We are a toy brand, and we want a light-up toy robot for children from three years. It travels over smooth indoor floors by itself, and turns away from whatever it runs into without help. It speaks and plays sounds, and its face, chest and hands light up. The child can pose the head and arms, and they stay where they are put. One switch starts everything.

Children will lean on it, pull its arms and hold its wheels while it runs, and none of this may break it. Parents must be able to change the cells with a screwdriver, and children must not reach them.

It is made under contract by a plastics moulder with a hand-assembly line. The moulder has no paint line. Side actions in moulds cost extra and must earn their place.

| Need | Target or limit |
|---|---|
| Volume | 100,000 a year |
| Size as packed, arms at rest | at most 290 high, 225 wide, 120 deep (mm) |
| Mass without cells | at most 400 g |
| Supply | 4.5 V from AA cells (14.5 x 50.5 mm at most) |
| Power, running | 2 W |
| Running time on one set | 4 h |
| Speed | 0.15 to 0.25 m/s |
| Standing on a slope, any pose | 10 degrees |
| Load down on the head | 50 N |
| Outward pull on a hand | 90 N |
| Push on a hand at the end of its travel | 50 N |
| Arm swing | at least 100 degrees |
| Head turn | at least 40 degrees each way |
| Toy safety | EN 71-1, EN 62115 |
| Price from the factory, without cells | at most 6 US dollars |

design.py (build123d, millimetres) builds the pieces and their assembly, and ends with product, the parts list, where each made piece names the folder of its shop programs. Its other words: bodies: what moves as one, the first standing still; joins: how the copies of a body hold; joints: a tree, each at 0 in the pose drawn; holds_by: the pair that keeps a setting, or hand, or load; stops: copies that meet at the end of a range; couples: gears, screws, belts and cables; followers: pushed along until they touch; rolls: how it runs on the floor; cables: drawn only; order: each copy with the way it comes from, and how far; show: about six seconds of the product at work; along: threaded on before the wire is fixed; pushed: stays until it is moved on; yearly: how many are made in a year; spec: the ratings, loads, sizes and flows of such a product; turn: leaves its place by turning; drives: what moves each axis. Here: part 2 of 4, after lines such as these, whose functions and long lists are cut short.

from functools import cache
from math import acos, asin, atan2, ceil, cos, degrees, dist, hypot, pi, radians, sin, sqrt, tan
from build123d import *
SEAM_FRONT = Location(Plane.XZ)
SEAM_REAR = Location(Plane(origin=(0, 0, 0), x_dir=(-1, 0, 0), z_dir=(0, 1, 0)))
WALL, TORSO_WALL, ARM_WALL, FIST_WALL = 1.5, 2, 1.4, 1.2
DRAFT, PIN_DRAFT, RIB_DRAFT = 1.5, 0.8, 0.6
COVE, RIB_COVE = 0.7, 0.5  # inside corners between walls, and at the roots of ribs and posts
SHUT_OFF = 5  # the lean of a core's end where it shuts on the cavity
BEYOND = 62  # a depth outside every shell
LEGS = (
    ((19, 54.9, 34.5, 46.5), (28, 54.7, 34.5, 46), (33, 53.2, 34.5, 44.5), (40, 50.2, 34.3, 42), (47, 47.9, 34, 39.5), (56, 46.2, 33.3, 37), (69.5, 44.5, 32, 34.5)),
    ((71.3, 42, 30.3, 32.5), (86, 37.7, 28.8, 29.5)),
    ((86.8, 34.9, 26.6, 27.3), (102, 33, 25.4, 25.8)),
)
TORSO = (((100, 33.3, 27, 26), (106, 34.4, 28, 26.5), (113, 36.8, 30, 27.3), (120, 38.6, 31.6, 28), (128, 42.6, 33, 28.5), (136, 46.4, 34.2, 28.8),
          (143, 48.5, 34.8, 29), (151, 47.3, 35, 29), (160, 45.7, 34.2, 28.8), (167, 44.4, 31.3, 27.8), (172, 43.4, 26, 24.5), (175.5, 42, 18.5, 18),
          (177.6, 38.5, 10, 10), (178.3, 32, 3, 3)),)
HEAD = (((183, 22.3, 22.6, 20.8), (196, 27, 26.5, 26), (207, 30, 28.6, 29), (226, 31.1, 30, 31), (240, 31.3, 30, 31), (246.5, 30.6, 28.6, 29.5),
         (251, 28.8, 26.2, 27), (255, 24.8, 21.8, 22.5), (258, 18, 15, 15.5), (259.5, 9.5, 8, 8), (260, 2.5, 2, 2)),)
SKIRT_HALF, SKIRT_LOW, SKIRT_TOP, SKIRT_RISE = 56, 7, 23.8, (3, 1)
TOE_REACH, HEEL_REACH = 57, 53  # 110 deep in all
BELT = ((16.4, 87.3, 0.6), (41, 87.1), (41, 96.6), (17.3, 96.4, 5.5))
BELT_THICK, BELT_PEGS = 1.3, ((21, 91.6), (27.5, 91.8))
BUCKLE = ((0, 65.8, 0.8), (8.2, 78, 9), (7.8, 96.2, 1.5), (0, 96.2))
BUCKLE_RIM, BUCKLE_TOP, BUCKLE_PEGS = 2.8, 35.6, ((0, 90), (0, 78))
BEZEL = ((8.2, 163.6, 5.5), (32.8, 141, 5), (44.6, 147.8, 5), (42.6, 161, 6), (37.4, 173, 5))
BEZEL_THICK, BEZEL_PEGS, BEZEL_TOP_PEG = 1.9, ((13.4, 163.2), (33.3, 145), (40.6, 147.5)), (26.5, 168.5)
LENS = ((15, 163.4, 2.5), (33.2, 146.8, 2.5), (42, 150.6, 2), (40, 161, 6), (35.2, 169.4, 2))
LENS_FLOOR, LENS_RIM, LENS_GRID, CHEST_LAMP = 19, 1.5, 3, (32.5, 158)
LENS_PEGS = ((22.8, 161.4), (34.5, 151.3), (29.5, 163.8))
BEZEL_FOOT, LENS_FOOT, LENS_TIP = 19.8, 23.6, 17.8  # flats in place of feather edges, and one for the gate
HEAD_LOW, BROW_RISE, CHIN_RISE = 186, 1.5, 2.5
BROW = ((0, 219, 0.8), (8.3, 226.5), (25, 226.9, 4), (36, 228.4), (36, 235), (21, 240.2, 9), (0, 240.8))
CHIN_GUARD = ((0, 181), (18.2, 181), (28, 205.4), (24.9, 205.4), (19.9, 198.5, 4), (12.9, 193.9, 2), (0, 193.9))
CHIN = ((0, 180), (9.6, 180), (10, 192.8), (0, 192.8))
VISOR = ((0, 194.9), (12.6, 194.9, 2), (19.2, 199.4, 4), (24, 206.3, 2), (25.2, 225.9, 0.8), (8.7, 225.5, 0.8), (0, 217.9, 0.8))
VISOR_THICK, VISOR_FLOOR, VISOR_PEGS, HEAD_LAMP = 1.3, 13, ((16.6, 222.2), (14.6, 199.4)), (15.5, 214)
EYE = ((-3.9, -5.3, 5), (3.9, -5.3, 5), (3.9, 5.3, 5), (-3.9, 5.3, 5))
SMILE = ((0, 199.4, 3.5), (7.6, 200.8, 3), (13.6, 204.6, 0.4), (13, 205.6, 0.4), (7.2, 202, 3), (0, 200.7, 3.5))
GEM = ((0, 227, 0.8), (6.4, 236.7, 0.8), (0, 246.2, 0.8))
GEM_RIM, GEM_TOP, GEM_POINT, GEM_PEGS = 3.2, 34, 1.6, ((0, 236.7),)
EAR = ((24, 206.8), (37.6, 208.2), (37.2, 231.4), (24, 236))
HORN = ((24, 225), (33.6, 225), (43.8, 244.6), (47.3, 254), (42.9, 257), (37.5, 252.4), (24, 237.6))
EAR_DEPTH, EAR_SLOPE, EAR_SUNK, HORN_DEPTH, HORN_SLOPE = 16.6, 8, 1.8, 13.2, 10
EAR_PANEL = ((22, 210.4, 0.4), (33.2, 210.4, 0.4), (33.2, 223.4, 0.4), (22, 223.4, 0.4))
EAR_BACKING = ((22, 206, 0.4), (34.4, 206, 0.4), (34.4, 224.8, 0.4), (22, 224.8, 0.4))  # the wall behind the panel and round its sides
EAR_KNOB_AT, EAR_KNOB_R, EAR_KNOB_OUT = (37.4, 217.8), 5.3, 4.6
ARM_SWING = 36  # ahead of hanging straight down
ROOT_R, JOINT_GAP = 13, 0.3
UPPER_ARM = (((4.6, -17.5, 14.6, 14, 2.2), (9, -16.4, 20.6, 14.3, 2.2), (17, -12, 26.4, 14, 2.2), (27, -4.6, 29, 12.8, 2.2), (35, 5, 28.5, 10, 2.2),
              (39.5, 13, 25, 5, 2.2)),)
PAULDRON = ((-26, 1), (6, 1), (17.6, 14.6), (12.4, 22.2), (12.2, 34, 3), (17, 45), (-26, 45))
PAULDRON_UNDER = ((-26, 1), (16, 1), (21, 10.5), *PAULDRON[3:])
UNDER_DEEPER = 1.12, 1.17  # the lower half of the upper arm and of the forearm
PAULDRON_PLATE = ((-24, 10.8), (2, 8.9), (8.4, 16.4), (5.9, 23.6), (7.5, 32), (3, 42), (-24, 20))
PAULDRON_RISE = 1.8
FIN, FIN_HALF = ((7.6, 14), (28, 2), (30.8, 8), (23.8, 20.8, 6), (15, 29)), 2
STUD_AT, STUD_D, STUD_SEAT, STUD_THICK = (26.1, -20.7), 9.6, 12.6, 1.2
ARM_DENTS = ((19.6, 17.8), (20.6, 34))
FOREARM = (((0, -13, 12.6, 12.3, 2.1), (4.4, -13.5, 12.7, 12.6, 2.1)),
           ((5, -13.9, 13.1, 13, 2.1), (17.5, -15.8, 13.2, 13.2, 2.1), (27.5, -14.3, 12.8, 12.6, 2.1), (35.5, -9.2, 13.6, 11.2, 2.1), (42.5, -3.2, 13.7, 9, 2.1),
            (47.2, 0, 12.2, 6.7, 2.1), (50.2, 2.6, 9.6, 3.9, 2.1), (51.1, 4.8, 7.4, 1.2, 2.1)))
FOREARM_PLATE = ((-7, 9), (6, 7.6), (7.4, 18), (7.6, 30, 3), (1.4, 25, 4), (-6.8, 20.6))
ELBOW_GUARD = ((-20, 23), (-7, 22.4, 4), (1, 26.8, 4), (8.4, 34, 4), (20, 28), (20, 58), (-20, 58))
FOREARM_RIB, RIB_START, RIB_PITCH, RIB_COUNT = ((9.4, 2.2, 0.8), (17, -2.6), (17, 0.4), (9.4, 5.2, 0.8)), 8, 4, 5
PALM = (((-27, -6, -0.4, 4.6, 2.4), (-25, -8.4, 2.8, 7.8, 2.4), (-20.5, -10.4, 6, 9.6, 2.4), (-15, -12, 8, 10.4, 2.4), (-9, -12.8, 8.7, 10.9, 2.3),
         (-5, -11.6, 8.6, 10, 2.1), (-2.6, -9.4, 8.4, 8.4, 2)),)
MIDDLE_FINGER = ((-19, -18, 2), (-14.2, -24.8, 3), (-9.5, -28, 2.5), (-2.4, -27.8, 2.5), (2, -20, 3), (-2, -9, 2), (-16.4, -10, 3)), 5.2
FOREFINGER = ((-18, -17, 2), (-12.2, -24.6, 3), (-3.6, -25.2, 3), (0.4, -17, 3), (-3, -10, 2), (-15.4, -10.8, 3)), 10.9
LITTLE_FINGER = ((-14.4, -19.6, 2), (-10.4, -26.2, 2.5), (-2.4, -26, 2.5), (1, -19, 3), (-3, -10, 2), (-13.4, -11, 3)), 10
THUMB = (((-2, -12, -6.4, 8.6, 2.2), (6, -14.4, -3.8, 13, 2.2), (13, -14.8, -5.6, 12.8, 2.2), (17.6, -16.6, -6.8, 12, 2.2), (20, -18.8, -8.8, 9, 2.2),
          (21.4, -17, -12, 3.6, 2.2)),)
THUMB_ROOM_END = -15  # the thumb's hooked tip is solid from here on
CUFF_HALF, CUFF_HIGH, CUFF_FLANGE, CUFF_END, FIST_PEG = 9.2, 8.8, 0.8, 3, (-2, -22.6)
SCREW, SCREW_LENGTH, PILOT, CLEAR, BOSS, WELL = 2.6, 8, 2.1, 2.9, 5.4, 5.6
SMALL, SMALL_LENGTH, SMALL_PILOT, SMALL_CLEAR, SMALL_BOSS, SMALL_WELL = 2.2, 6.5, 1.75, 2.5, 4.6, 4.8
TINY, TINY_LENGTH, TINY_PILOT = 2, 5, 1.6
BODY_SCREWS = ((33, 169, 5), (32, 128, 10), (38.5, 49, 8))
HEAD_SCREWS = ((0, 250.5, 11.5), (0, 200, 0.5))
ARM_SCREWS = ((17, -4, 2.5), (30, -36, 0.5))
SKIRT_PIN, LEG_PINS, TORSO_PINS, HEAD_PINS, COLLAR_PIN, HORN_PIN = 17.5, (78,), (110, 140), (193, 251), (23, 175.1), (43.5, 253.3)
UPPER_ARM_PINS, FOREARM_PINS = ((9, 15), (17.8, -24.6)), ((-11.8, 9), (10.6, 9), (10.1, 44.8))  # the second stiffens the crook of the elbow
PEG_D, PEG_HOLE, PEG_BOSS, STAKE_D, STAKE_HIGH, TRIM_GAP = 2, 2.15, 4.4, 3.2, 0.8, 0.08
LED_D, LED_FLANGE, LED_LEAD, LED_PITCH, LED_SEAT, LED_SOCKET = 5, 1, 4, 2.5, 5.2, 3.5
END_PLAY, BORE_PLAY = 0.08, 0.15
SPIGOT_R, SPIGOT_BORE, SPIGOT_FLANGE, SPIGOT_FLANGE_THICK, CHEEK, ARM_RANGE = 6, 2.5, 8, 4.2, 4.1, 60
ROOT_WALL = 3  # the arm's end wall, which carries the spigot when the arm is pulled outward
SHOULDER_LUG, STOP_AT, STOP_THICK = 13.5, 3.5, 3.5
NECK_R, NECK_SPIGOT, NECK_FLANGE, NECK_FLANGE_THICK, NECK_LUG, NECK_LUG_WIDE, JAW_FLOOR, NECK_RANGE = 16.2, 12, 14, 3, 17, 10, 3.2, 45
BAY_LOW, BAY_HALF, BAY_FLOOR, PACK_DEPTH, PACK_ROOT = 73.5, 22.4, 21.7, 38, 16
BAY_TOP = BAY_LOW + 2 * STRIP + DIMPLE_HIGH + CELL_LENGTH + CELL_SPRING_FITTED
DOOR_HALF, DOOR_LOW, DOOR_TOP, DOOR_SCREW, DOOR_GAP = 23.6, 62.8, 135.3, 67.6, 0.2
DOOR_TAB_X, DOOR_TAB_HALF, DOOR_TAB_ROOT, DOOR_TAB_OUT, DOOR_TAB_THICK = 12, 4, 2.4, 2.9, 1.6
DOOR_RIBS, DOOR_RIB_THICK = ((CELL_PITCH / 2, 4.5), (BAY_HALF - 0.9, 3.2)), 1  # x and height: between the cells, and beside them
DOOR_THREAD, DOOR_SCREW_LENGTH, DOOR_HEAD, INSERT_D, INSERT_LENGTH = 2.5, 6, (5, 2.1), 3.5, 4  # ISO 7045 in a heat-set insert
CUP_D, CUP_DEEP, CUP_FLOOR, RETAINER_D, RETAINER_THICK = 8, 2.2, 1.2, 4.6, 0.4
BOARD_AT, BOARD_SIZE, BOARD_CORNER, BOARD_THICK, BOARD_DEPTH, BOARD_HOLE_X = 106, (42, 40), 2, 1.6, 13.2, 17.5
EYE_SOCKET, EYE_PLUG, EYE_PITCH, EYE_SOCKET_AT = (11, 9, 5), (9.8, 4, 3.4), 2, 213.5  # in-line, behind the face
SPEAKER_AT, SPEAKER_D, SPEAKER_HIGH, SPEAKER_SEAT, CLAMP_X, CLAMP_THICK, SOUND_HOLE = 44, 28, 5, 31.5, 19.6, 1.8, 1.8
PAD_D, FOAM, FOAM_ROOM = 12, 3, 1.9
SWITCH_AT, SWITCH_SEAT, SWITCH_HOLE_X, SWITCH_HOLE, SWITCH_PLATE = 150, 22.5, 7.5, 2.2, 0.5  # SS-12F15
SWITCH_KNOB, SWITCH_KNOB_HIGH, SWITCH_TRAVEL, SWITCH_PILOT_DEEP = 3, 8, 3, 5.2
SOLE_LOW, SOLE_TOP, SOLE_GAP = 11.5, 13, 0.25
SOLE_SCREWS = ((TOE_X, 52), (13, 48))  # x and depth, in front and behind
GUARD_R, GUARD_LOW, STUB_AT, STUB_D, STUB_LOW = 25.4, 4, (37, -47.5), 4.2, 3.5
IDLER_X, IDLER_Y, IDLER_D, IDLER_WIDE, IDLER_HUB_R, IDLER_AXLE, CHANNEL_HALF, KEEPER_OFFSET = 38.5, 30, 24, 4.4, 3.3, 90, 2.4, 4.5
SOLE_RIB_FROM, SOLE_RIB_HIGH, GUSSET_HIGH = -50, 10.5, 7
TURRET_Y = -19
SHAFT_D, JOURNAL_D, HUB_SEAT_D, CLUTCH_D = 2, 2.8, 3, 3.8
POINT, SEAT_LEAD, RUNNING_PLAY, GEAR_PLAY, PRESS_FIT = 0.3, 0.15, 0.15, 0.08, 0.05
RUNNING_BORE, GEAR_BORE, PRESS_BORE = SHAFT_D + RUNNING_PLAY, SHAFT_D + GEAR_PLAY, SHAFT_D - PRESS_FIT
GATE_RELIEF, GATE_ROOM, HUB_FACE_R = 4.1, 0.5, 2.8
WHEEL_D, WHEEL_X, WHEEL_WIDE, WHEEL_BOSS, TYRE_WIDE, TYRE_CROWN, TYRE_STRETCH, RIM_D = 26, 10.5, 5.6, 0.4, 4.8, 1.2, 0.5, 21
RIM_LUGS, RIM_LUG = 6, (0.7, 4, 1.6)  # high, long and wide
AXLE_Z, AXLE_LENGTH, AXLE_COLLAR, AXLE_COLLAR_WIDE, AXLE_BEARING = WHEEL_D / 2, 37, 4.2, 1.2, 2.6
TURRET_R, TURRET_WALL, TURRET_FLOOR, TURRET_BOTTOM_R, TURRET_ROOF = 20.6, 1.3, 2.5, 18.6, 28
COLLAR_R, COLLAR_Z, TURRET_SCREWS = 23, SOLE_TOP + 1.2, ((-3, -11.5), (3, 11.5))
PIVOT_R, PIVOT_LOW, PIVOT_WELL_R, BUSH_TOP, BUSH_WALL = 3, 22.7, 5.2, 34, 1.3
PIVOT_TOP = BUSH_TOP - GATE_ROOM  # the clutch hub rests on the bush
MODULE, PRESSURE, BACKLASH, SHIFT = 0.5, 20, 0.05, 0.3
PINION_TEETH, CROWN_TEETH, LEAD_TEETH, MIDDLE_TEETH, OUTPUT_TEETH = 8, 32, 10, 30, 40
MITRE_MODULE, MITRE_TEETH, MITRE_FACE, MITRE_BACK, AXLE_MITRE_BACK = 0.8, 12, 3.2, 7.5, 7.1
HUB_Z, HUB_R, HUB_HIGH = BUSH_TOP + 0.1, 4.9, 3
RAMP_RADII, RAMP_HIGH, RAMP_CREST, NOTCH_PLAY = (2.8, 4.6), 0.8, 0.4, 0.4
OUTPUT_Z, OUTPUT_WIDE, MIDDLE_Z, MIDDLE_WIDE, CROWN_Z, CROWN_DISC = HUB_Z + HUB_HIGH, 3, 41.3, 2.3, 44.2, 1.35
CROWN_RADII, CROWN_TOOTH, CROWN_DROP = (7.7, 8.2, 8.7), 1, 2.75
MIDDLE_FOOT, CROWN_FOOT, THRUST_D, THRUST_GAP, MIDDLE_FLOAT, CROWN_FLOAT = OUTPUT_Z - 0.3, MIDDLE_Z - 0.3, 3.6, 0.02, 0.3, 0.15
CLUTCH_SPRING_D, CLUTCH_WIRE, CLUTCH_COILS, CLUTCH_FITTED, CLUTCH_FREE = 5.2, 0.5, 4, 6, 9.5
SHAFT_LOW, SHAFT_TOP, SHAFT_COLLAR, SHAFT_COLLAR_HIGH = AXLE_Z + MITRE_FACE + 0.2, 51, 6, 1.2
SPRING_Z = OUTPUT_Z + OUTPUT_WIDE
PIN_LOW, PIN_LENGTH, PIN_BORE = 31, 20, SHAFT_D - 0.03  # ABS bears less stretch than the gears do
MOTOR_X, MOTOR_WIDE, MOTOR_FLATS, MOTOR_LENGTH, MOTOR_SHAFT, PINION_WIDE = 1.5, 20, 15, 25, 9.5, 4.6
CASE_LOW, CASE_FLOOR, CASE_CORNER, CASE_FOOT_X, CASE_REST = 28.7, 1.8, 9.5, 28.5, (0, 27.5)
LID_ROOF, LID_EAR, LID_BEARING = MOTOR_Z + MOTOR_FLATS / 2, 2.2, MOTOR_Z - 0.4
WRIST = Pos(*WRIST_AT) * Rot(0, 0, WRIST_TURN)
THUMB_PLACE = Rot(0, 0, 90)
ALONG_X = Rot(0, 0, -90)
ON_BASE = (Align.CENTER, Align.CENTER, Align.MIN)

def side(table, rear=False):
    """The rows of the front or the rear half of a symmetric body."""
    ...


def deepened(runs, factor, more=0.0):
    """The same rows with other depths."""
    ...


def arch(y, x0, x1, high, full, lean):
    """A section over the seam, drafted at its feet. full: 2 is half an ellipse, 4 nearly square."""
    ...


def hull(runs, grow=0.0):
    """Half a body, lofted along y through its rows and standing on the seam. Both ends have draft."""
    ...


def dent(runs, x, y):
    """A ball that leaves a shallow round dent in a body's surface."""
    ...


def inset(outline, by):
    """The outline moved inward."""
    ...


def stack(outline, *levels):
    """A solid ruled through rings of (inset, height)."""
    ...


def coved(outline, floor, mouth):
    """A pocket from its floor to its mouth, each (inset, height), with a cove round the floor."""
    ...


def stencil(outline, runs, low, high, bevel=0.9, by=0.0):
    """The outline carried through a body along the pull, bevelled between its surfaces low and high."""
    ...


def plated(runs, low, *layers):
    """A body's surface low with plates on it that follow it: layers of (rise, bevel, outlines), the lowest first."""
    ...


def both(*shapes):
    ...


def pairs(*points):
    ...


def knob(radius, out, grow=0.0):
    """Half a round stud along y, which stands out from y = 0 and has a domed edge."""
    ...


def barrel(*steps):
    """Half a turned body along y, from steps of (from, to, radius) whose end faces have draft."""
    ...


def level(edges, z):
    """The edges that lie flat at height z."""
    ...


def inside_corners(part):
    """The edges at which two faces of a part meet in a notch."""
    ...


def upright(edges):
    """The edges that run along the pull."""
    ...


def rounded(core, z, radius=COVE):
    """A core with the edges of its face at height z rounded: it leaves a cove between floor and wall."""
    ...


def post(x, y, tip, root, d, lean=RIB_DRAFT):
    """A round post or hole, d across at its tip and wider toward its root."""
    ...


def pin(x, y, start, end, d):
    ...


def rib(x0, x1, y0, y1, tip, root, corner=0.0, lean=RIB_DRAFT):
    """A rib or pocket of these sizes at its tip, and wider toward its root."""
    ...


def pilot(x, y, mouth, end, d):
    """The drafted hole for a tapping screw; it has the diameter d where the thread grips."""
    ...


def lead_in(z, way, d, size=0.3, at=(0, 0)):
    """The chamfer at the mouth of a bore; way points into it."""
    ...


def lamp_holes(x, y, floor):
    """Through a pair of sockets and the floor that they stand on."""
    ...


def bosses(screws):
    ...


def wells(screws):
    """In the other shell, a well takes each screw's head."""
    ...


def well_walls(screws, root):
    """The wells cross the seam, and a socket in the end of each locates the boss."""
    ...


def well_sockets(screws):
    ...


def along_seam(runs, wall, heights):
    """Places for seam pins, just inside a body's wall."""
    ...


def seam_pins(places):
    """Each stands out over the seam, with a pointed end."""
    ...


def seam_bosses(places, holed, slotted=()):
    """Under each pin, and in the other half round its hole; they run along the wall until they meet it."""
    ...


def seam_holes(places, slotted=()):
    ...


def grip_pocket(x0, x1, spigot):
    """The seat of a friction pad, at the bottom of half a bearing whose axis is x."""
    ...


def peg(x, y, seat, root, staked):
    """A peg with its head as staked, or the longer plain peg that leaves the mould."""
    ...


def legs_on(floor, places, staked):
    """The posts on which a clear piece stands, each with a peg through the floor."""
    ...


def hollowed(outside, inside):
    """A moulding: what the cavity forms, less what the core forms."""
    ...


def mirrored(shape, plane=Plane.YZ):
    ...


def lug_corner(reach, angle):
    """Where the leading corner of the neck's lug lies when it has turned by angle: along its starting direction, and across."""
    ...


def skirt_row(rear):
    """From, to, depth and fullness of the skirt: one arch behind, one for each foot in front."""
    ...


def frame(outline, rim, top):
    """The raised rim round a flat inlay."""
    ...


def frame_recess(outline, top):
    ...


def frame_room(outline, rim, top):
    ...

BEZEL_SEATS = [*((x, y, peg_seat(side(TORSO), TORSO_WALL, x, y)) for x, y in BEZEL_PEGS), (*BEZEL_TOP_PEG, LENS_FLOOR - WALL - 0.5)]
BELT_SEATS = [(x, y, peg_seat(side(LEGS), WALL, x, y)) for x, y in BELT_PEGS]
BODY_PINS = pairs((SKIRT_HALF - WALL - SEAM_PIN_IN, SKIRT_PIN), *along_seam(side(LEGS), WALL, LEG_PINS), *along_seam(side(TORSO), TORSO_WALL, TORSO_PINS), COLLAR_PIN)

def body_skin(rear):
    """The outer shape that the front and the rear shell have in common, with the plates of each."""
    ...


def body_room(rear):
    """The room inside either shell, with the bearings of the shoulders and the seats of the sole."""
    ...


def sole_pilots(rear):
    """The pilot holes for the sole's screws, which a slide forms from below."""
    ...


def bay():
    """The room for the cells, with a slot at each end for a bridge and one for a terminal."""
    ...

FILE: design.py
@cache
def rear_shell_form():
    screws, ledge, flange = pairs(*BODY_SCREWS), PACK_DEPTH - WALL, HEAD_LOW + JAW_FLOOR + END_PLAY
    slot, cup = (SWITCH_KNOB + SWITCH_TRAVEL) / 2 + 0.5, PACK_DEPTH - CUP_DEEP - CUP_FLOOR
    insert, hook = cup - RETAINER_THICK, DOOR_TOP + DOOR_TAB_OUT + GATE_ROOM + 0.1
    switch_screws, clamp_screws, board_screws = pairs((SWITCH_HOLE_X, SWITCH_AT)), pairs((CLAMP_X, SPEAKER_AT)), pairs((BOARD_HOLE_X, BOARD_AT))
    bay_walls = rib(-BAY_HALF - WALL - 0.3, BAY_HALF + WALL + 0.3, BAY_LOW - 1.3, BAY_TOP + 1.3, BAY_FLOOR - WALL, PACK_DEPTH + 1, 1.5)
    with BuildPart() as outside:
        add(body_skin(True))
        add(rib(-NECK_LUG_WIDE / 2, NECK_LUG_WIDE / 2, flange + 0.3, flange + NECK_FLANGE_THICK - 0.3, NECK_LUG, NECK_SPIGOT + 0.5))
        # The pack on the back, with the rebate for the door and the bay under it
        add(rib(-DOOR_HALF - 1.7, DOOR_HALF + 1.7, DOOR_LOW - 1.6, hook + 1.7, PACK_DEPTH, PACK_ROOT, 3, 2))
        add(rib(-DOOR_HALF - DOOR_GAP, DOOR_HALF + DOOR_GAP, DOOR_LOW - DOOR_GAP, DOOR_TOP + DOOR_GAP, ledge, PACK_DEPTH + 1, 1.7), mode=Mode.SUBTRACT)
        add(bay(), mode=Mode.SUBTRACT)
        add([post(0, DOOR_SCREW, cup, ledge, CUP_D + 0.4), pin(0, DOOR_SCREW, insert, cup, RETAINER_D + 0.4),
             pin(0, DOOR_SCREW, insert - INSERT_LENGTH - 1.2, insert, INSERT_D)], mode=Mode.SUBTRACT)
        add(rib(-slot, slot, SWITCH_AT - 1.8, SWITCH_AT + 1.8, SWITCH_SEAT + 2.5, SWITCH_SEAT + 9.5), mode=Mode.SUBTRACT)
        with BuildSketch(Plane.XY.offset(SPEAKER_SEAT + 1)):
            with Locations((0, SPEAKER_AT)):
                Circle(SOUND_HOLE / 2)
                with PolarLocations(5, 6):
                    Circle(SOUND_HOLE / 2)
                with PolarLocations(10, 12):
                    Circle(SOUND_HOLE / 2)
        extrude(amount=14, mode=Mode.SUBTRACT)
        add([*well_walls(screws, 0), *seam_pins(BODY_PINS)])
        add(wells(screws), mode=Mode.SUBTRACT)
    with BuildPart() as inside:
        add(body_room(True))
        add(rounded(rib(-DOOR_HALF, DOOR_HALF, DOOR_LOW, hook + 0.1, ledge - WALL, PACK_ROOT - 2, 1.7, 2) - bay_walls, ledge - WALL))
        add(both(rib(DOOR_TAB_X - DOOR_TAB_HALF - 0.3, DOOR_TAB_X + DOOR_TAB_HALF + 0.3, DOOR_TOP - 3.7, hook, ledge + DOOR_GAP, ledge - 3.5, lean=0)))
        add(bay_walls, mode=Mode.SUBTRACT)
        add([post(0, DOOR_SCREW, insert - INSERT_LENGTH - 2.5, BEYOND, 2 * INSERT_D), post(0, DOOR_SCREW, cup - 1.8, BEYOND, CUP_D + 2.8)], mode=Mode.SUBTRACT)
        # The speaker's seat, the bosses for its clamp, the switch and the board, and the ribs over the idlers' axle
        add(post(0, SPEAKER_AT, SPEAKER_SEAT - 1.6, HEEL_REACH, SPEAKER_D + 2.7, 1) - post(0, SPEAKER_AT, HEEL_REACH, 0, SPEAKER_D - 2.4, 1)
            - pin(0, SPEAKER_AT, 0, SPEAKER_SEAT, SPEAKER_D + 0.3), mode=Mode.SUBTRACT)
        for points, tip, reach, d in ((clamp_screws, SPEAKER_SEAT - SPEAKER_HIGH - FOAM_ROOM, 11, SMALL_PILOT), (switch_screws, SWITCH_SEAT, SWITCH_PILOT_DEEP, TINY_PILOT),
                                      (board_screws, BOARD_DEPTH, 6.6, SMALL_PILOT)):
            add([post(x, y, tip, tip + reach + 7, SMALL_BOSS) - pilot(x, y, tip, tip + reach, d) for x, y in points], mode=Mode.SUBTRACT)
        # The switch's bosses are short, so their pilot holes run on into the wall, past the screws' tips
        add([pilot(x, y, SWITCH_SEAT, SWITCH_SEAT + SWITCH_PILOT_DEEP, TINY_PILOT) for x, y in switch_screws])
        for x in (IDLER_X - KEEPER_OFFSET, IDLER_X + KEEPER_OFFSET):
            add(both(rib(x - 0.6, x + 0.6, SOLE_TOP + 0.25, SOLE_TOP + 8, IDLER_Y - 2.5, HEEL_REACH)), mode=Mode.SUBTRACT)
        add(well_walls(screws, BEYOND), mode=Mode.SUBTRACT)
        add(well_sockets(screws))
    return outside.part, inside.part


def make_rear_shell():
    outside, inside = rear_shell_form()
    with BuildPart() as shell:
        add(hollowed(outside, inside))
        add(sole_pilots(True), mode=Mode.SUBTRACT)
    return shell.part


def make_battery_door():
    """Two tabs hook under the top of the pack, and a captive screw, sunk in a cup, holds the lower end. Four ribs bear the cells in a fall."""
    ledge = PACK_DEPTH - WALL
    with BuildPart() as door:
        with BuildSketch(Plane.XY.offset(ledge)):
            with Locations((0, (DOOR_LOW + DOOR_TOP) / 2)):
                RectangleRounded(2 * DOOR_HALF, DOOR_TOP - DOOR_LOW, 1.5)
        extrude(amount=WALL)
        add(post(0, DOOR_SCREW, PACK_DEPTH - CUP_DEEP - CUP_FLOOR, ledge, CUP_D))
        add([post(0, DOOR_SCREW, PACK_DEPTH - CUP_DEEP, PACK_DEPTH, WELL), pin(0, DOOR_SCREW, 0, PACK_DEPTH, CLEAR)], mode=Mode.SUBTRACT)
        with Locations([(x, y, ledge) for x, y in pairs((DOOR_TAB_X, DOOR_TOP - DOOR_TAB_ROOT))]):
            Box(2 * DOOR_TAB_HALF, DOOR_TAB_ROOT + DOOR_TAB_OUT, DOOR_TAB_THICK, align=(Align.CENTER, Align.MIN, Align.MAX))
        add([rib(x - DOOR_RIB_THICK / 2, x + DOOR_RIB_THICK / 2, BAY_LOW + 2.5, BAY_TOP - 2.5, ledge - high, ledge) for x, high in pairs(*DOOR_RIBS)])
        # Grip ridges
        with Locations((0, DOOR_LOW + 14, PACK_DEPTH)):
            with GridLocations(1, 2.6, 1, 3):
                Box(16, 1.2, 0.5, align=ON_BASE)
    return door.part


# ---------------------------------------------------------------- Head
HELMET_PINS = pairs(*along_seam(side(HEAD), WALL, HEAD_PINS), HORN_PIN)


def slab(outline, deep, slope, grow):
    """A block with a bevelled edge, whose face leans back from its lowest corner."""
    face = lambda drop: lambda x, y: deep + grow - drop - (y - outline[0][1]) * tan(radians(slope))
    return stack(outline, (-grow, 0), (0.35 - grow, face(0.7)), (0.8 - grow, face(0)))


def ear(rear, grow=0.0):
    """An ear block, with a sunk panel in front, and the horn that rises from it."""
    block = slab(EAR, EAR_DEPTH, EAR_SLOPE, grow)
    return [block if rear else block - Pos(0, 0, grow) * ear_panel(EAR_BACKING if grow else EAR_PANEL), slab(HORN, HORN_DEPTH, HORN_SLOPE, grow)]


def ear_panel(outline):
    floor = lambda x, y: EAR_DEPTH - EAR_SUNK - (y - EAR[0][1]) * tan(radians(EAR_SLOPE))
    return stack(outline, (0.2, floor), (-0.4, EAR_DEPTH + 1))


def above(height, lean=RIB_DRAFT):
    """A level cut through a half shell, with draft."""
    return Plane((0, height, 0), z_dir=(0, 1, -tan(radians(lean))))


def head_skin(rear):
    head = side(HEAD, rear)
    with BuildPart() as skin:
        add(hull(head) if rear else plated(head, 0, (BROW_RISE, 1, (BROW, CHIN_GUARD)), (CHIN_RISE, 1.6, (CHIN,))))
        split(bisect_by=above(HEAD_LOW))
        add(both(*ear(rear)))
        add(both(Pos(*EAR_KNOB_AT) * ALONG_X * knob(EAR_KNOB_R, EAR_KNOB_OUT)))
    return skin.part


def head_room(rear):
    with BuildPart() as room:
        add(hull(side(HEAD, rear), -WALL))
        split(bisect_by=above(HEAD_LOW + JAW_FLOOR - 0.1))
        add(both(*ear(rear, -WALL)))
        add(both(Pos(*EAR_KNOB_AT) * ALONG_X * knob(EAR_KNOB_R, EAR_KNOB_OUT, -WALL)))
        add(barrel((HEAD_LOW - 3, HEAD_LOW + JAW_FLOOR + 1, NECK_SPIGOT + BORE_PLAY)))
        add(Pos(0, HEAD_LOW) * Rot(0, 0, 90) * grip_pocket(-3, JAW_FLOOR + 0.5, NECK_SPIGOT))
        # A chamfer clears the cove at the spigot's root; under the jaw, the core shuts on the cavity with a lean
        add((Pos(0, HEAD_LOW - 2) * Rot(-90, 0, 0) * lead_in(0, 1, 2 * (NECK_SPIGOT + BORE_PLAY), 2 + COVE)).split(Plane.XY))
        split(bisect_by=above(HEAD_LOW - 1.4, SHUT_OFF))
        add(seam_bosses(HELMET_PINS, not rear), mode=Mode.SUBTRACT)
    return room.part


@cache
def front_head_form():
    eyes = [Pos(x, y) * stack(EYE, (-0.1, VISOR_FLOOR - 1), (0.05, VISOR_FLOOR + LED_SOCKET)) for x, y in pairs(HEAD_LAMP)]
    cradle, back = EYE_SOCKET[0] / 2 + 0.1, VISOR_FLOOR - WALL
    with BuildPart() as outside:
        add(head_skin(False))
        add(frame(GEM, GEM_RIM, GEM_TOP))
        add(frame_recess(GEM, GEM_TOP), mode=Mode.SUBTRACT)
        # The face behind the visor, with a mouth and an oval socket for each eye
        add(coved(VISOR, (0, VISOR_FLOOR), (-0.4, 38)), mode=Mode.SUBTRACT)
        add([*eyes, stack(SMILE, (0, VISOR_FLOOR - 0.5), (0.15, VISOR_FLOOR + 1))])
        add(lamp_holes(*HEAD_LAMP, VISOR_FLOOR), mode=Mode.SUBTRACT)
        add([pin(x, y, VISOR_FLOOR - 2, VISOR_FLOOR + 1, PEG_HOLE) for x, y in pairs(*VISOR_PEGS)], mode=Mode.SUBTRACT)
        add([pin(x, y, GEM_TOP - 4, BEYOND, PEG_HOLE) for x, y in GEM_PEGS], mode=Mode.SUBTRACT)
    with BuildPart() as inside:
        add(head_room(False))
        add(frame_room(GEM, GEM_RIM, GEM_TOP))
        add(coved(VISOR, (-1.3, VISOR_FLOOR - WALL), (-1.7, 38)), mode=Mode.SUBTRACT)
        add(both(rib(cradle, cradle + 1.3, EYE_SOCKET_AT - 3, EYE_SOCKET_AT + 3, back - 2.5, back + 0.5)), mode=Mode.SUBTRACT)
        add(bosses(HEAD_SCREWS), mode=Mode.SUBTRACT)
        add(seam_holes(HELMET_PINS))
    return outside.part, inside.part


def make_front_head():
    return hollowed(*front_head_form())


@cache
def rear_head_form():
    out, across = lug_corner(NECK_LUG, NECK_RANGE)
    with BuildPart() as outside:
        add(head_skin(True))
        add([*well_walls(HEAD_SCREWS, 0), *seam_pins(HELMET_PINS)])
        add(wells(HEAD_SCREWS), mode=Mode.SUBTRACT)
    with BuildPart() as inside:
        add(head_room(True))
        add(both(rib(across + 0.05, across + 2.4, HEAD_LOW + 2.4, HEAD_LOW + JAW_FLOOR + NECK_FLANGE_THICK, out - 3, BEYOND)), mode=Mode.SUBTRACT)
        add(well_walls(HEAD_SCREWS, BEYOND), mode=Mode.SUBTRACT)
        add(well_sockets(HEAD_SCREWS))
    return outside.part, inside.part


def make_rear_head():
    return hollowed(*rear_head_form())


# ---------------------------------------------------------------- Visor, lenses and trim
@cache
def visor_form(staked=True):
    head = side(HEAD)
    with BuildPart() as inside:
        add(hull(head, -VISOR_THICK))
        add(legs_on(VISOR_FLOOR, pairs(*VISOR_PEGS), staked), mode=Mode.SUBTRACT)
    return hull(head) & stack(VISOR, (0.05, 1), (0.45, 38)), inside.part


def make_visor():
    return hollowed(*visor_form())


def chest_bed(foot):
    """The chest on which a lens or bezel lies, and a flat that blunts its edge where the chest falls away."""
    return hull(side(TORSO), TRIM_GAP).fuse(pin(0, CHEST_LAMP[1], 0, foot, 160))


@cache
def lens_form(staked=True):
    """The lens lies in the chest's rim, on three posts that are staked behind the lamp's pocket. It has a grid of fine grooves."""
    torso = side(TORSO)
    with BuildPart() as grid:
        with BuildSketch(Plane.XY.offset(10)):
            with Locations(Pos(*CHEST_LAMP) * Rot(0, 0, 45)):
                with GridLocations(LENS_GRID, LENS_GRID, 7, 1):
                    Rectangle(0.4, 40)
                with GridLocations(LENS_GRID, LENS_GRID, 1, 9):
                    Rectangle(40, 0.4)
        extrude(amount=32)
        add(stack(LENS, (1.8, 9), (1.9, 43)), mode=Mode.INTERSECT)
        add(hull(torso, BEZEL_THICK - 0.5), mode=Mode.SUBTRACT)
    with BuildPart() as outside:
        add(hull(torso, BEZEL_THICK - 0.3) & stack(LENS, (0.4, 1), (0.8, 40)))
        add(grid.part, mode=Mode.SUBTRACT)
        split(bisect_by=Plane.YZ.offset(LENS_TIP))
    return outside.part, chest_bed(LENS_FOOT).cut(*legs_on(LENS_FLOOR, LENS_PEGS, staked))


def make_left_lens():
    return hollowed(*lens_form())


def make_right_lens():
    return mirrored(make_left_lens())


@cache
def bezel_form(staked=True):
    torso = side(TORSO)
    with BuildPart() as inside:
        add(chest_bed(BEZEL_FOOT))
        # The window's core ends at the bezel's face, so the parting follows the window's edge
        add(stack(LENS, (-0.72, 1), (-0.3, 40)) & hull(torso, BEZEL_THICK + 0.03))
        add([peg(x, y, seat, BEYOND, staked) for x, y, seat in BEZEL_SEATS], mode=Mode.SUBTRACT)
    return hull(torso, BEZEL_THICK) & stencil(BEZEL, torso, 0, BEZEL_THICK, 0.9, -0.4), inside.part


def make_left_bezel():
    return hollowed(*bezel_form())


def make_right_bezel():
    return mirrored(make_left_bezel())


@cache
def belt_form(staked=True):
    waist = side(LEGS)[2:]
    waist = (((waist[0][0][0] - 2, *waist[0][0][1:]), waist[0][1]),)
    with BuildPart() as inside:
        add(hull(waist, TRIM_GAP + 0.2))
        add([peg(x, y, seat, BEYOND, staked) for x, y, seat in BELT_SEATS], mode=Mode.SUBTRACT)
    return hull(waist, BELT_THICK + 0.2) & stack(BELT, (0, 0), (0.4, 36)), inside.part


def make_left_belt():
    return hollowed(*belt_form())


def make_right_belt():
    return mirrored(make_left_belt())


def make_buckle(staked=True):
    with BuildPart() as buckle:
        add(stack(BUCKLE, (0.05, BUCKLE_TOP - WALL), (0.1, BUCKLE_TOP - 0.2), (0.6, BUCKLE_TOP + 0.3)))
        add([peg(x, y, BUCKLE_TOP - 2 * WALL, BUCKLE_TOP - 1, staked) for x, y in BUCKLE_PEGS])
    return buckle.part


def make_gem(staked=True):
    corners = [corner[:2] for corner in inset(GEM, 0.25)]
    with BuildPart() as gem:
        with BuildSketch(Plane.XY.offset(GEM_TOP - WALL)):
            Polygon(*corners, align=None)
        extrude(amount=WALL - 0.3)
        loft([gem.faces().sort_by(Axis.Z)[-1], Vertex(*GEM_PEGS[0], GEM_TOP + GEM_POINT)], ruled=True)
        add([peg(x, y, GEM_TOP - 2 * WALL, GEM_TOP - 1, staked) for x, y in GEM_PEGS])
    return gem.part


def make_elbow_stud(staked=True):
    with BuildPart() as stud:
        Cylinder(STUD_D / 2, STUD_THICK, align=ON_BASE)
        chamfer(stud.edges().sort_by(Axis.Z)[-1], 0.3)
        with BuildSketch(Plane.XY.offset(STUD_THICK)):
            Circle(STUD_D / 2 - 0.8)
            Circle(STUD_D / 2 - 1.4, mode=Mode.SUBTRACT)
        extrude(amount=-0.25, mode=Mode.SUBTRACT)
        add(peg(0, 0, -WALL, 0.5, staked))
    return stud.part


# ---------------------------------------------------------------- Arms and fists
def cuff(start, end, more):
    """The fist's neck, a little square so that it can't turn in the wrist."""
    return hull((tuple((y, -CUFF_HALF - more, CUFF_HALF + more, CUFF_HIGH + more, 2.25) for y in (start, end)),))


ARM_PINS = [*UPPER_ARM_PINS, *(tuple((WRIST * Pos(*at)).position)[:2] for at in FOREARM_PINS)]


def shoulder_lug(upper):
    """Half the lug on the spigot's flange. At the end of the swing its face lies flat on the shell's rib."""
    slant, flange = radians(90 - ARM_RANGE - (ARM_SWING if upper else -ARM_SWING)), -CHEEK - END_PLAY
    normal = Vector(0, sin(slant), cos(slant))
    with BuildPart() as lug:
        add(ALONG_X * barrel((flange - SPIGOT_FLANGE_THICK + 0.15, flange - 0.35, SHOULDER_LUG)))
        split(bisect_by=Plane(normal * STOP_AT, z_dir=-normal))
        split(bisect_by=Plane.XZ.offset(-1))
    return lug.part


@cache
def arm_form(upper):
    """Half the left arm, drawn above its seam: the upper half, or the mirror image of the lower."""
    ribs = tuple(tuple((x, y + RIB_START + k * RIB_PITCH, *size) for x, y, *size in FOREARM_RIB) for k in range(RIB_COUNT))
    flange, pauldron = -CHEEK - END_PLAY, PAULDRON if upper else PAULDRON_UNDER
    arm, forearm = (runs if upper else deepened(runs, factor) for runs, factor in zip((UPPER_ARM, FOREARM), UNDER_DEEPER))
    with BuildPart() as outside:
        add(ALONG_X * plated(arm, 0, (PAULDRON_RISE, 1.4, (pauldron,)), (PAULDRON_RISE + 0.6, 0.8, (PAULDRON_PLATE,))))
        add(ALONG_X * barrel((JOINT_GAP, 8, ROOT_R), (flange - 1, 1, SPIGOT_R), (flange - SPIGOT_FLANGE_THICK, flange, SPIGOT_FLANGE)))
        add(shoulder_lug(upper))
        add(WRIST * plated(forearm, 0, *(((0.6, 0.8, (FOREARM_PLATE,)),) if upper else ()), (1.2, 0.7, (*ribs, ELBOW_GUARD))))
        add(stack(FIN, (0, 0), (0.1, FIN_HALF - 0.7), (0.8, FIN_HALF)))
        if upper:
            add(post(*STUD_AT, STUD_SEAT, 6, STUD_D + 1.6, 8))
            add(post(*STUD_AT, STUD_SEAT, 20, STUD_D + 0.6, 10), mode=Mode.SUBTRACT)
            add(pin(*STUD_AT, STUD_SEAT - WALL - 0.2, 20, PEG_HOLE), mode=Mode.SUBTRACT)
            add([ALONG_X * dent(UPPER_ARM, *at) for at in ARM_DENTS], mode=Mode.SUBTRACT)
        else:
            add([*well_walls(ARM_SCREWS, 0), *seam_pins(ARM_PINS)])
            add(wells(ARM_SCREWS), mode=Mode.SUBTRACT)
    with BuildPart() as inside:
        add(ALONG_X * plated(arm, -ARM_WALL, (PAULDRON_RISE - ARM_WALL, 1, (tuple(inset(PAULDRON, 2)),))))
        add(ALONG_X * barrel((JOINT_GAP + ROOT_WALL, 9, ROOT_R - 1.7), (flange - SPIGOT_FLANGE_THICK - 0.2, ROOT_WALL + WALL, SPIGOT_BORE)))
        add(WRIST * hull(forearm, -ARM_WALL))
        add(WRIST * cuff(-2, ARM_WALL + 0.6, 0.1).split(above(-1, SHUT_OFF)))
        add(seam_bosses(ARM_PINS, upper), mode=Mode.SUBTRACT)
        if upper:
            add(post(*STUD_AT, STUD_SEAT - WALL, 0, STUD_D - 2))
            add(bosses(ARM_SCREWS), mode=Mode.SUBTRACT)
            add(seam_holes(ARM_PINS))
        else:
            add(well_walls(ARM_SCREWS, BEYOND), mode=Mode.SUBTRACT)
            add(well_sockets(ARM_SCREWS))
    return outside.part, inside.part


@cache
def make_left_arm_top():
    return hollowed(*arm_form(True))


@cache
def make_left_arm_bottom():
    return mirrored(hollowed(*arm_form(False)), Plane.XY)


def make_right_arm_top():
    return mirrored(make_left_arm_top())


def make_right_arm_bottom():
    return mirrored(make_left_arm_bottom())


FIST_LAMP_Y = CUFF_END - 1.35


def finger(outline, high, less=0.0):
    return stack(outline, (less, 0), (less + 0.3, high - 1.8 - less / 2), (less + 0.7, high - 0.6 - less), (less + 1.6, high - less))

@cache
def fist_form(upper):
    """Half the left fist, drawn above its seam. The lamp's flange lies between the end wall and a rib."""
    fingers = (MIDDLE_FINGER, FOREFINGER if upper else LITTLE_FINGER)
    thumb = THUMB if upper else deepened(THUMB, 0.55, 0.8)
    with BuildPart() as outside:
        add(hull(PALM))
        add([finger(*sizes) for sizes in fingers])
        add(THUMB_PLACE * hull(thumb))
        add([cuff(-3.2, -0.2, CUFF_FLANGE), cuff(-1, CUFF_END - 0.5, 0), cuff(ARM_WALL + 0.2, CUFF_END, CUFF_FLANGE)])
        if upper:
            add(pin(*FIST_PEG, -4, 0, PEG_D))
    with BuildPart() as inside:
        add(hull(PALM, -FIST_WALL))
        add([finger(*sizes, FIST_WALL) for sizes in fingers])
        add((THUMB_PLACE * hull(thumb, -FIST_WALL)).split(above(THUMB_ROOM_END, DRAFT)))
        add(cuff(-5, FIST_LAMP_Y + 0.05, -1.9))
        add(rib(-12, 12, FIST_LAMP_Y - LED_FLANGE - 1.2, FIST_LAMP_Y - LED_FLANGE - 0.1, 0, 12), mode=Mode.SUBTRACT)
        add(barrel((-2, FIST_LAMP_Y - 0.5, LED_SEAT / 2), (-2, CUFF_END + 0.2, 1.9)))
        add(post(*FIST_PEG, 0, 20, PEG_D + (0.8 if upper else 2)), mode=Mode.SUBTRACT)
        if not upper:
            add(pin(*FIST_PEG, -1, 7, PEG_HOLE))
    return outside.part, inside.part


@cache
def make_left_fist_top():
    return hollowed(*fist_form(True))


@cache
def make_left_fist_bottom():
    return mirrored(hollowed(*fist_form(False)), Plane.XY)


def make_right_fist_top():
    return mirrored(make_left_fist_top())


def make_right_fist_bottom():
    return mirrored(make_left_fist_bottom())


# ---------------------------------------------------------------- Sole
def sole_plan():
    """The inside of the skirt, less a gap."""
    less, faces = WALL + SOLE_GAP, []
    for rear, seam in enumerate((SEAM_FRONT, SEAM_REAR)):
        x0, x1, reach, full = skirt_row(rear)
        edge = arch(0, x0 + less, x1 - less, reach - less, full, 0)
        face = seam * Face(Wire([edge, Edge.make_line(edge @ 0, edge @ 1)]))
        faces += [face] if rear else both(face)
    return faces


SOLE_HOLES = [(x, way * y) for way, point in zip((-1, 1), SOLE_SCREWS) for x, y in pairs(point)]
CASE_FEET = pairs((CASE_FOOT_X, 0))
SOLE_POSTS = [(x, TURRET_Y + y) for x, y in (*CASE_FEET, CASE_REST)]


def sole_pockets():
    """The hollows of the stubs, and the channel for the idlers' axle."""
    return [*(post(x, y, STUB_LOW + 1.3, SOLE_TOP, STUB_D - 2.4, 1) for x, y in pairs(STUB_AT)),
            rib(-IDLER_AXLE / 2 - 0.2, IDLER_AXLE / 2 + 0.2, IDLER_Y - RUNNING_BORE / 2, IDLER_Y + RUNNING_BORE / 2, (IDLER_D - SHAFT_D) / 2, SOLE_TOP, lean=0)]


def post_hollows():
    """The gearbox's posts are cored out from below."""
    return [post(x, y, CASE_LOW - SCREW_LENGTH - 1.3, SOLE_LOW - COVE, 2.6, 1) for x, y in SOLE_POSTS]


def make_sole():
    """The plate that closes the skirt and carries the gearbox and the idlers."""
    axle = IDLER_D / 2
    with BuildPart() as sole:
        # The plate with the guard round the turret, cut to the skirt's outline
        add(pin(0, 0, SOLE_LOW, SOLE_TOP, 3 * SKIRT_HALF))
        add(post(0, TURRET_Y, GUARD_LOW, SOLE_LOW, 2 * GUARD_R, 1) - post(0, TURRET_Y, SOLE_LOW, 0, 2 * (GUARD_R - WALL), 1))
        fillet(inside_corners(sole.part), COVE)
        with BuildSketch():
            add(sole_plan())
            with Locations((0, TURRET_Y)):
                Circle(TURRET_R + 1, mode=Mode.SUBTRACT)
            with Locations(SOLE_HOLES):
                Circle(SMALL_CLEAR / 2, mode=Mode.SUBTRACT)
        extrude(amount=SOLE_TOP + 1, mode=Mode.INTERSECT)
        # A flat at the heel takes the gate
        split(bisect_by=Plane((0, HEEL_REACH - WALL - SOLE_GAP - GATE_ROOM, 0), z_dir=(0, -1, 0)))
        # The stubs on which the robot still stands when a slope tips it forward or over a toe
        add([post(x, y, STUB_LOW, SOLE_LOW, STUB_D, 1) for x, y in pairs(STUB_AT)])
        # A channel for the idlers' axle, and a slot for each idler; the channel ends short of the gate's vestige on either side
        add(rib(-IDLER_AXLE / 2 - 1.6, IDLER_AXLE / 2 + 1.6, IDLER_Y - CHANNEL_HALF, IDLER_Y + CHANNEL_HALF, axle - CHANNEL_HALF, SOLE_LOW, 1))
        add(sole_pockets(), mode=Mode.SUBTRACT)
        with Locations([(x, y, axle) for x, y in pairs((IDLER_X, IDLER_Y))]):
            Box(IDLER_WIDE + 0.6, IDLER_D + 1.2, 8, mode=Mode.SUBTRACT)
            Box(IDLER_WIDE + 0.6 + 2 * GATE_ROOM, 2 * CHANNEL_HALF + 0.2, 8, mode=Mode.SUBTRACT)
        # Posts for the gearbox, on two ribs that carry its load to the toes and the heels
        add(both(rib(CASE_FOOT_X - 0.6, CASE_FOOT_X + 0.6, SOLE_RIB_FROM, IDLER_Y - 2, SOLE_TOP + SOLE_RIB_HIGH, SOLE_TOP)))
        add([post(x, y, CASE_LOW, SOLE_TOP, BOSS, 1) for x, y in SOLE_POSTS])
        fillet(level(inside_corners(sole.part), SOLE_TOP), RIB_COVE)
        add([*(pilot(x, y, CASE_LOW, CASE_LOW - SCREW_LENGTH, PILOT) for x, y in SOLE_POSTS), *post_hollows()], mode=Mode.SUBTRACT)
    return sole.part


def make_idler():
    with BuildPart() as idler:
        with BuildSketch(Plane.XZ):
            Polygon((RUNNING_BORE / 2, 0), (IDLER_HUB_R, 0), (IDLER_HUB_R + 0.1, 1.4), (IDLER_D / 2 - 1.7, 1.4), (IDLER_D / 2 - 1.6, 0.2), (IDLER_D / 2 - 0.6, 0.2),
                    (IDLER_D / 2, IDLER_WIDE / 2), (RUNNING_BORE / 2, IDLER_WIDE / 2), align=None)
        revolve(axis=Axis.Z)
        mirror(about=Plane.XY.offset(IDLER_WIDE / 2))
    return idler.part


def shaft_profile(start, *steps):
    """Radius and height round a shaft from start up, through steps of (diameter, end). Both ends are chamfered, and a step too small to be a shoulder is a cone."""
    points, low, last = [], start, steps[0][0]
    for d, end in steps:
        points += [(d / 2, low - start + (POINT if 0 < d - last < POINT else 0)), (d / 2, end - start)]
        low, last = end, d
    (first, _), *middle, (final, length) = points
    return [(0, 0), (first - POINT, 0), (first, POINT), *middle, (final, length - POINT), (final - POINT, length), (0, length)]


def shaft(profile):
    with BuildPart() as part:
        with BuildSketch(Plane.XZ):
            Polygon(*profile, align=None)
        revolve(axis=Axis.Z)
    return part.part


WHEEL_SHOULDER = WHEEL_X - WHEEL_WIDE / 2
IDLER_PROFILE, PIN_PROFILE = shaft_profile(0, (SHAFT_D, IDLER_AXLE)), shaft_profile(0, (SHAFT_D, PIN_LENGTH))
AXLE_PROFILE = shaft_profile(-AXLE_LENGTH / 2, (SHAFT_D, -WHEEL_SHOULDER), (JOURNAL_D, MITRE_FACE - AXLE_COLLAR_WIDE), (AXLE_COLLAR, MITRE_FACE),
                             (JOURNAL_D, WHEEL_SHOULDER), (SHAFT_D, AXLE_LENGTH / 2))
DRIVE_PROFILE = shaft_profile(SHAFT_LOW, (SHAFT_D, AXLE_Z + MITRE_BACK), (JOURNAL_D, HUB_Z), (HUB_SEAT_D, OUTPUT_Z), (CLUTCH_D, SPRING_Z + CLUTCH_FITTED),
                              (SHAFT_COLLAR, SPRING_Z + CLUTCH_FITTED + SHAFT_COLLAR_HIGH), (SHAFT_D, SHAFT_TOP))


def make_idler_axle():
    return shaft(IDLER_PROFILE)


# ---------------------------------------------------------------- Turret
AXLE_BLOCK = WHEEL_X + WHEEL_WIDE / 2 + WHEEL_BOSS + 0.2
PIVOT_TAPER = (PIVOT_TOP - PIVOT_LOW) * tan(radians(RIB_DRAFT))


def axle_bore():
    return Solid.make_cylinder(RUNNING_BORE / 2, AXLE_LENGTH + 0.6, Plane((-AXLE_LENGTH / 2 - 0.3, 0, AXLE_Z), z_dir=(1, 0, 0)))


def turret_pockets():
    """The screw bosses are cored out from above."""
    return [post(x, y, AXLE_Z + 8.2, TURRET_ROOF, 2.2) for x, y in TURRET_SCREWS]


def make_turret():
    """The upper half of the swivelling wheel case, of acetal: its pivot turns in the gearbox's bush, and the shaft in the pivot."""
    inner, ceiling, thrust, bore = TURRET_R - TURRET_WALL, TURRET_ROOF - TURRET_WALL, AXLE_Z + MITRE_BACK + 0.15, (JOURNAL_D + RUNNING_PLAY) / 2
    well, top = PIVOT_WELL_R + TURRET_WALL, PIVOT_R - PIVOT_TAPER
    with BuildPart() as turret:
        with BuildSketch(Plane.XZ):
            Polygon((inner, AXLE_Z), (TURRET_R, AXLE_Z), (TURRET_R, COLLAR_Z), (COLLAR_R, COLLAR_Z), (COLLAR_R, COLLAR_Z + TURRET_WALL), (TURRET_R, COLLAR_Z + TURRET_WALL),
                    (TURRET_R - 0.15, TURRET_ROOF - 0.8), (TURRET_R - 0.95, TURRET_ROOF), (PIVOT_WELL_R + 0.1, TURRET_ROOF), (PIVOT_WELL_R, PIVOT_LOW - 0.4),
                    (PIVOT_R + 1.2, PIVOT_LOW - 0.4), (PIVOT_R + 1.1, PIVOT_LOW), (PIVOT_R, PIVOT_LOW), (top, PIVOT_TOP - 0.3), (top - 0.3, PIVOT_TOP),
                    (bore + 0.1, PIVOT_TOP), (bore - 0.02, PIVOT_LOW), (bore, thrust), (2.6, thrust), (2.7, thrust + 0.4), (well, thrust + 0.4), (well + 0.1, ceiling),
                    (inner - 0.15, ceiling), align=None)
        revolve(axis=Axis.Z)
        # Half bearings for the axle, each a box that stands on the roof and the wall
        add(both(rib(AXLE_BLOCK, inner + 0.3, -2.9, 2.9, AXLE_Z, ceiling, lean=0.5) - rib(AXLE_BLOCK + AXLE_BEARING, inner + 1, -1.6, 1.6, ceiling, AXLE_Z, lean=0.5)))
        add([post(x, y, AXLE_Z - 0.8, ceiling, SMALL_BOSS) for x, y in TURRET_SCREWS])
        corners = inside_corners(turret.part)
        fillet(level(corners, ceiling) + upright(corners), COVE)
        add([axle_bore(), *both(Solid.make_cylinder(GATE_RELIEF / 2, GATE_ROOM + 1, Plane((AXLE_BLOCK - 1, 0, AXLE_Z), z_dir=(1, 0, 0))))], mode=Mode.SUBTRACT)
        add([pilot(x, y, AXLE_Z - 0.8, AXLE_Z + 7, SMALL_PILOT) for x, y in TURRET_SCREWS], mode=Mode.SUBTRACT)
        add(turret_pockets(), mode=Mode.SUBTRACT)
    return turret.part


TURRET_SCREW_Z = AXLE_Z - 2.3


def make_turret_cover():
    inner, floor = TURRET_R - TURRET_WALL, TURRET_FLOOR + TURRET_WALL
    with BuildPart() as cover:
        with BuildSketch(Plane.XZ):
            Polygon((0, TURRET_FLOOR), (TURRET_BOTTOM_R, TURRET_FLOOR), (TURRET_R - 0.1, 6.5), (TURRET_R, AXLE_Z), (inner, AXLE_Z), (inner - 0.1, 6.8),
                    (TURRET_BOTTOM_R - 0.8, floor), (0, floor), align=None)
        revolve(axis=Axis.Z)
        add(both(rib(AXLE_BLOCK + GATE_ROOM, inner + 0.3, -1.9, 1.9, AXLE_Z, floor - 0.2, lean=0.5) & post(0, 0, floor - 0.2, AXLE_Z, 2 * TURRET_BOTTOM_R, 18)))
        add(axle_bore(), mode=Mode.SUBTRACT)
        with Locations([(x, y, 0) for x, y in pairs((WHEEL_X, 0))]):
            Box(WHEEL_WIDE + 0.8, 20, 2 * floor + 0.2, mode=Mode.SUBTRACT)
        # The wells for the screws stand a little under the floor, and clear the ground when the robot leans on its stubs
        for x, y in TURRET_SCREWS:
            add(post(x, y, AXLE_Z, TURRET_FLOOR - 0.4, SMALL_WELL + 2.2))
            add([post(x, y, TURRET_SCREW_Z, 0, SMALL_WELL), pin(x, y, 0, AXLE_Z, SMALL_CLEAR), pin(x, y, AXLE_Z - 0.8, AXLE_Z, SMALL_BOSS + 0.2)], mode=Mode.SUBTRACT)
    return cover.part


def rim_lugs(middle, radius, play=0.0):
    """The lugs round the middle of a rim, which key the tyre and keep it from walking off."""
    high, long, wide = RIM_LUG
    with BuildPart() as lugs:
        with Locations((0, 0, middle)):
            with PolarLocations(radius + high, RIM_LUGS):
                Box(high + 0.6, long + 2 * play, wide + 2 * play, align=(Align.MAX, Align.CENTER, Align.CENTER))
    return lugs.part


def make_wheel():
    """z = 0 is the hub's inner end, which stops on the axle's shoulder. Only the boss on its outer face runs against the bearing."""
    rim, web, bore = RIM_D / 2, WHEEL_WIDE - 1.4, PRESS_BORE / 2
    with BuildPart() as wheel:
        with BuildSketch(Plane.XZ):
            Polygon((bore + SEAT_LEAD, 0), (2.5, 0), (2.6, web), (rim - 1.4, web), (rim - 1.3, 0), (rim - 0.3, 0), (rim - 0.02, 0.3), (rim, (WHEEL_WIDE + RIM_LUG[2]) / 2),
                    (rim - 0.02, WHEEL_WIDE - 0.3), (rim - 0.3, WHEEL_WIDE), (HUB_FACE_R + 0.3, WHEEL_WIDE), (HUB_FACE_R, WHEEL_WIDE + WHEEL_BOSS),
                    (bore, WHEEL_WIDE + WHEEL_BOSS), (bore, SEAT_LEAD), align=None)
        revolve(axis=Axis.Z)
        add(rim_lugs(WHEEL_WIDE / 2, rim))
    return wheel.part


def make_tyre():
    """Crowned, with a pocket for each lug. Its bore is drawn at its own size, under the rim on which it is stretched."""
    bore, edge = (RIM_D - TYRE_STRETCH) / 2, WHEEL_D / 2 - TYRE_CROWN
    with BuildPart() as tyre:
        with BuildSketch(Plane.XZ):
            with BuildLine():
                Polyline((edge, 0), (bore, 0), (bore, TYRE_WIDE), (edge, TYRE_WIDE))
                ThreePointArc((edge, TYRE_WIDE), (WHEEL_D / 2, TYRE_WIDE / 2), (edge, 0))
            make_face()
        revolve(axis=Axis.Z)
        add(rim_lugs(TYRE_WIDE / 2, RIM_D / 2, 0.05), mode=Mode.SUBTRACT)
    return tyre.part


def make_drive_axle():
    """The wheels stop on its shoulders, and the mitre gear on its collar."""
    return shaft(AXLE_PROFILE)


def make_gear_pin():
    return shaft(PIN_PROFILE)


def make_drive_shaft():
    """The upright shaft: seat of the mitre gear, journal, seat of the hub, the output gear's bearing, and a collar for the spring."""
    return shaft(DRIVE_PROFILE)


# ---------------------------------------------------------------- Gears
def involute(angle):
    return tan(angle) - angle


def tooth_angle(teeth, shift, r):
    """Half the angle that a spur gear's tooth spans at radius r."""
    pitch, pressure = MODULE * teeth / 2, radians(PRESSURE)
    thick = MODULE * (pi / 2 + 2 * shift * tan(pressure)) - BACKLASH
    return thick / (2 * pitch) + involute(pressure) - involute(acos(min(pitch * cos(pressure) / r, 1)))


def spur(teeth, shift, bore):
    """The outline of a spur gear with a tooth on +x."""
    pitch = MODULE * teeth / 2
    root, tip = pitch - MODULE * (1.25 - shift), pitch + MODULE * (0.9 + shift)
    foot = max(root, pitch * cos(radians(PRESSURE)))
    flank = [(r * cos(a := tooth_angle(teeth, shift, r)), r * sin(a)) for r in (root - 0.1, foot, (2 * foot + tip) / 3, tip)]
    with BuildSketch() as tooth:
        with BuildLine():
            Line(*flank[:2])
            ThreePointArc(*flank[1:])
            mirror(about=Plane.XZ)
            for x, y in (flank[0], flank[-1]):
                Line((x, y), (x, -y))
        make_face()
    with BuildSketch() as gear:
        Circle(root)
        with PolarLocations(0, teeth):
            add(tooth.sketch)
        Circle(bore / 2, mode=Mode.SUBTRACT)
    return gear.sketch


def make_motor_pinion():
    with BuildPart() as pinion:
        extrude(spur(PINION_TEETH, SHIFT, PRESS_BORE), PINION_WIDE)
        add(lead_in(0, 1, PRESS_BORE), mode=Mode.SUBTRACT)
    return pinion.part


def crown_section(r):
    """The crown's tooth at radius r: the rack that the pinion rolls on there."""
    rolling = r * PINION_TEETH / CROWN_TEETH
    slope = tan(acos(MODULE * PINION_TEETH / 2 * cos(radians(PRESSURE)) / rolling))
    half = rolling * (pi / PINION_TEETH - tooth_angle(PINION_TEETH, SHIFT, rolling)) - BACKLASH
    corners = [(half + (CROWN_DROP - z - rolling) * slope, z) for z in (-0.05, CROWN_TOOTH)]
    return Face(Wire.make_polygon([(r, y, z) for y, z in corners] + [(r, -y, z) for y, z in corners[::-1]]))


def make_crown_gear():
    """z = 0 is the back of the disc; the pinion hangs under it."""
    with BuildPart() as tooth:
        loft([crown_section(r) for r in CROWN_RADII])
    with BuildPart() as gear:
        Cylinder(CROWN_RADII[-1] + 0.05, CROWN_DISC, align=ON_BASE)
        Cylinder(HUB_FACE_R, LID_BEARING - CROWN_FLOAT - CROWN_Z, align=ON_BASE)
        Hole(GEAR_BORE / 2)
        with Locations((0, 0, CROWN_DISC)):
            with PolarLocations(0, CROWN_TEETH, 180 / CROWN_TEETH):
                add(tooth.part)
        extrude(spur(LEAD_TEETH, SHIFT, GEAR_BORE), CROWN_FOOT - CROWN_Z)
        add(lead_in(CROWN_FOOT - CROWN_Z, 1, GEAR_BORE), mode=Mode.SUBTRACT)
    return gear.part


def make_middle_gear():
    """z = 0 is the underside of the wheel; the pinion hangs under it."""
    with BuildPart() as gear:
        extrude(spur(MIDDLE_TEETH, -SHIFT, GEAR_BORE), MIDDLE_WIDE)
        extrude(spur(LEAD_TEETH, SHIFT, GEAR_BORE), MIDDLE_FOOT - MIDDLE_Z)
        add(lead_in(MIDDLE_FOOT - MIDDLE_Z, 1, GEAR_BORE), mode=Mode.SUBTRACT)
    return gear.part


def ramps(longer=0.0, more=0.0):
    """The clutch: a ridge on each side of the shaft. Its flanks are twisted like a thread's, 45 degrees at their middle, so the torque is the same wherever they bear."""
    inner, outer = RAMP_RADII
    with BuildPart() as part:
        for x in (inner - longer, outer + longer):
            crest, foot = (2 * x / (inner + outer) * half for half in (RAMP_CREST / 2, RAMP_CREST / 2 + RAMP_HIGH + more))
            with BuildSketch(Plane.YZ.offset(x)):
                Polygon((-foot, 0), (foot, 0), (crest, RAMP_HIGH + more), (-crest, RAMP_HIGH + more), align=None)
        loft(ruled=True)
        mirror(about=Plane.YZ)
    return part.part


def make_output_gear():
    """Loose on the shaft; the spring presses its notches, which are longer than the ridges, onto the hub. It has 1.2 of room to ride over them."""
    with BuildPart() as gear:
        extrude(spur(OUTPUT_TEETH, -SHIFT, CLUTCH_D + GEAR_PLAY), OUTPUT_WIDE)
        add(ramps(NOTCH_PLAY, 0.04), mode=Mode.SUBTRACT)
        with BuildSketch(Plane.XY.offset(OUTPUT_WIDE)):
            Circle(7.8)
            Circle(HUB_R + 0.4, mode=Mode.SUBTRACT)
        extrude(amount=-1.2, mode=Mode.SUBTRACT)
    return gear.part


def make_clutch_hub():
    with BuildPart() as hub:
        Cylinder(HUB_R, HUB_HIGH, align=ON_BASE)
        Hole((HUB_SEAT_D - PRESS_FIT) / 2)
        with Locations((0, 0, HUB_HIGH)):
            add(ramps())
        add(lead_in(HUB_HIGH, -1, HUB_SEAT_D - PRESS_FIT, SEAT_LEAD), mode=Mode.SUBTRACT)
    return hub.part


MITRE_PITCH = MITRE_MODULE * MITRE_TEETH / 2
MITRE_HEEL = MITRE_PITCH + 0.6
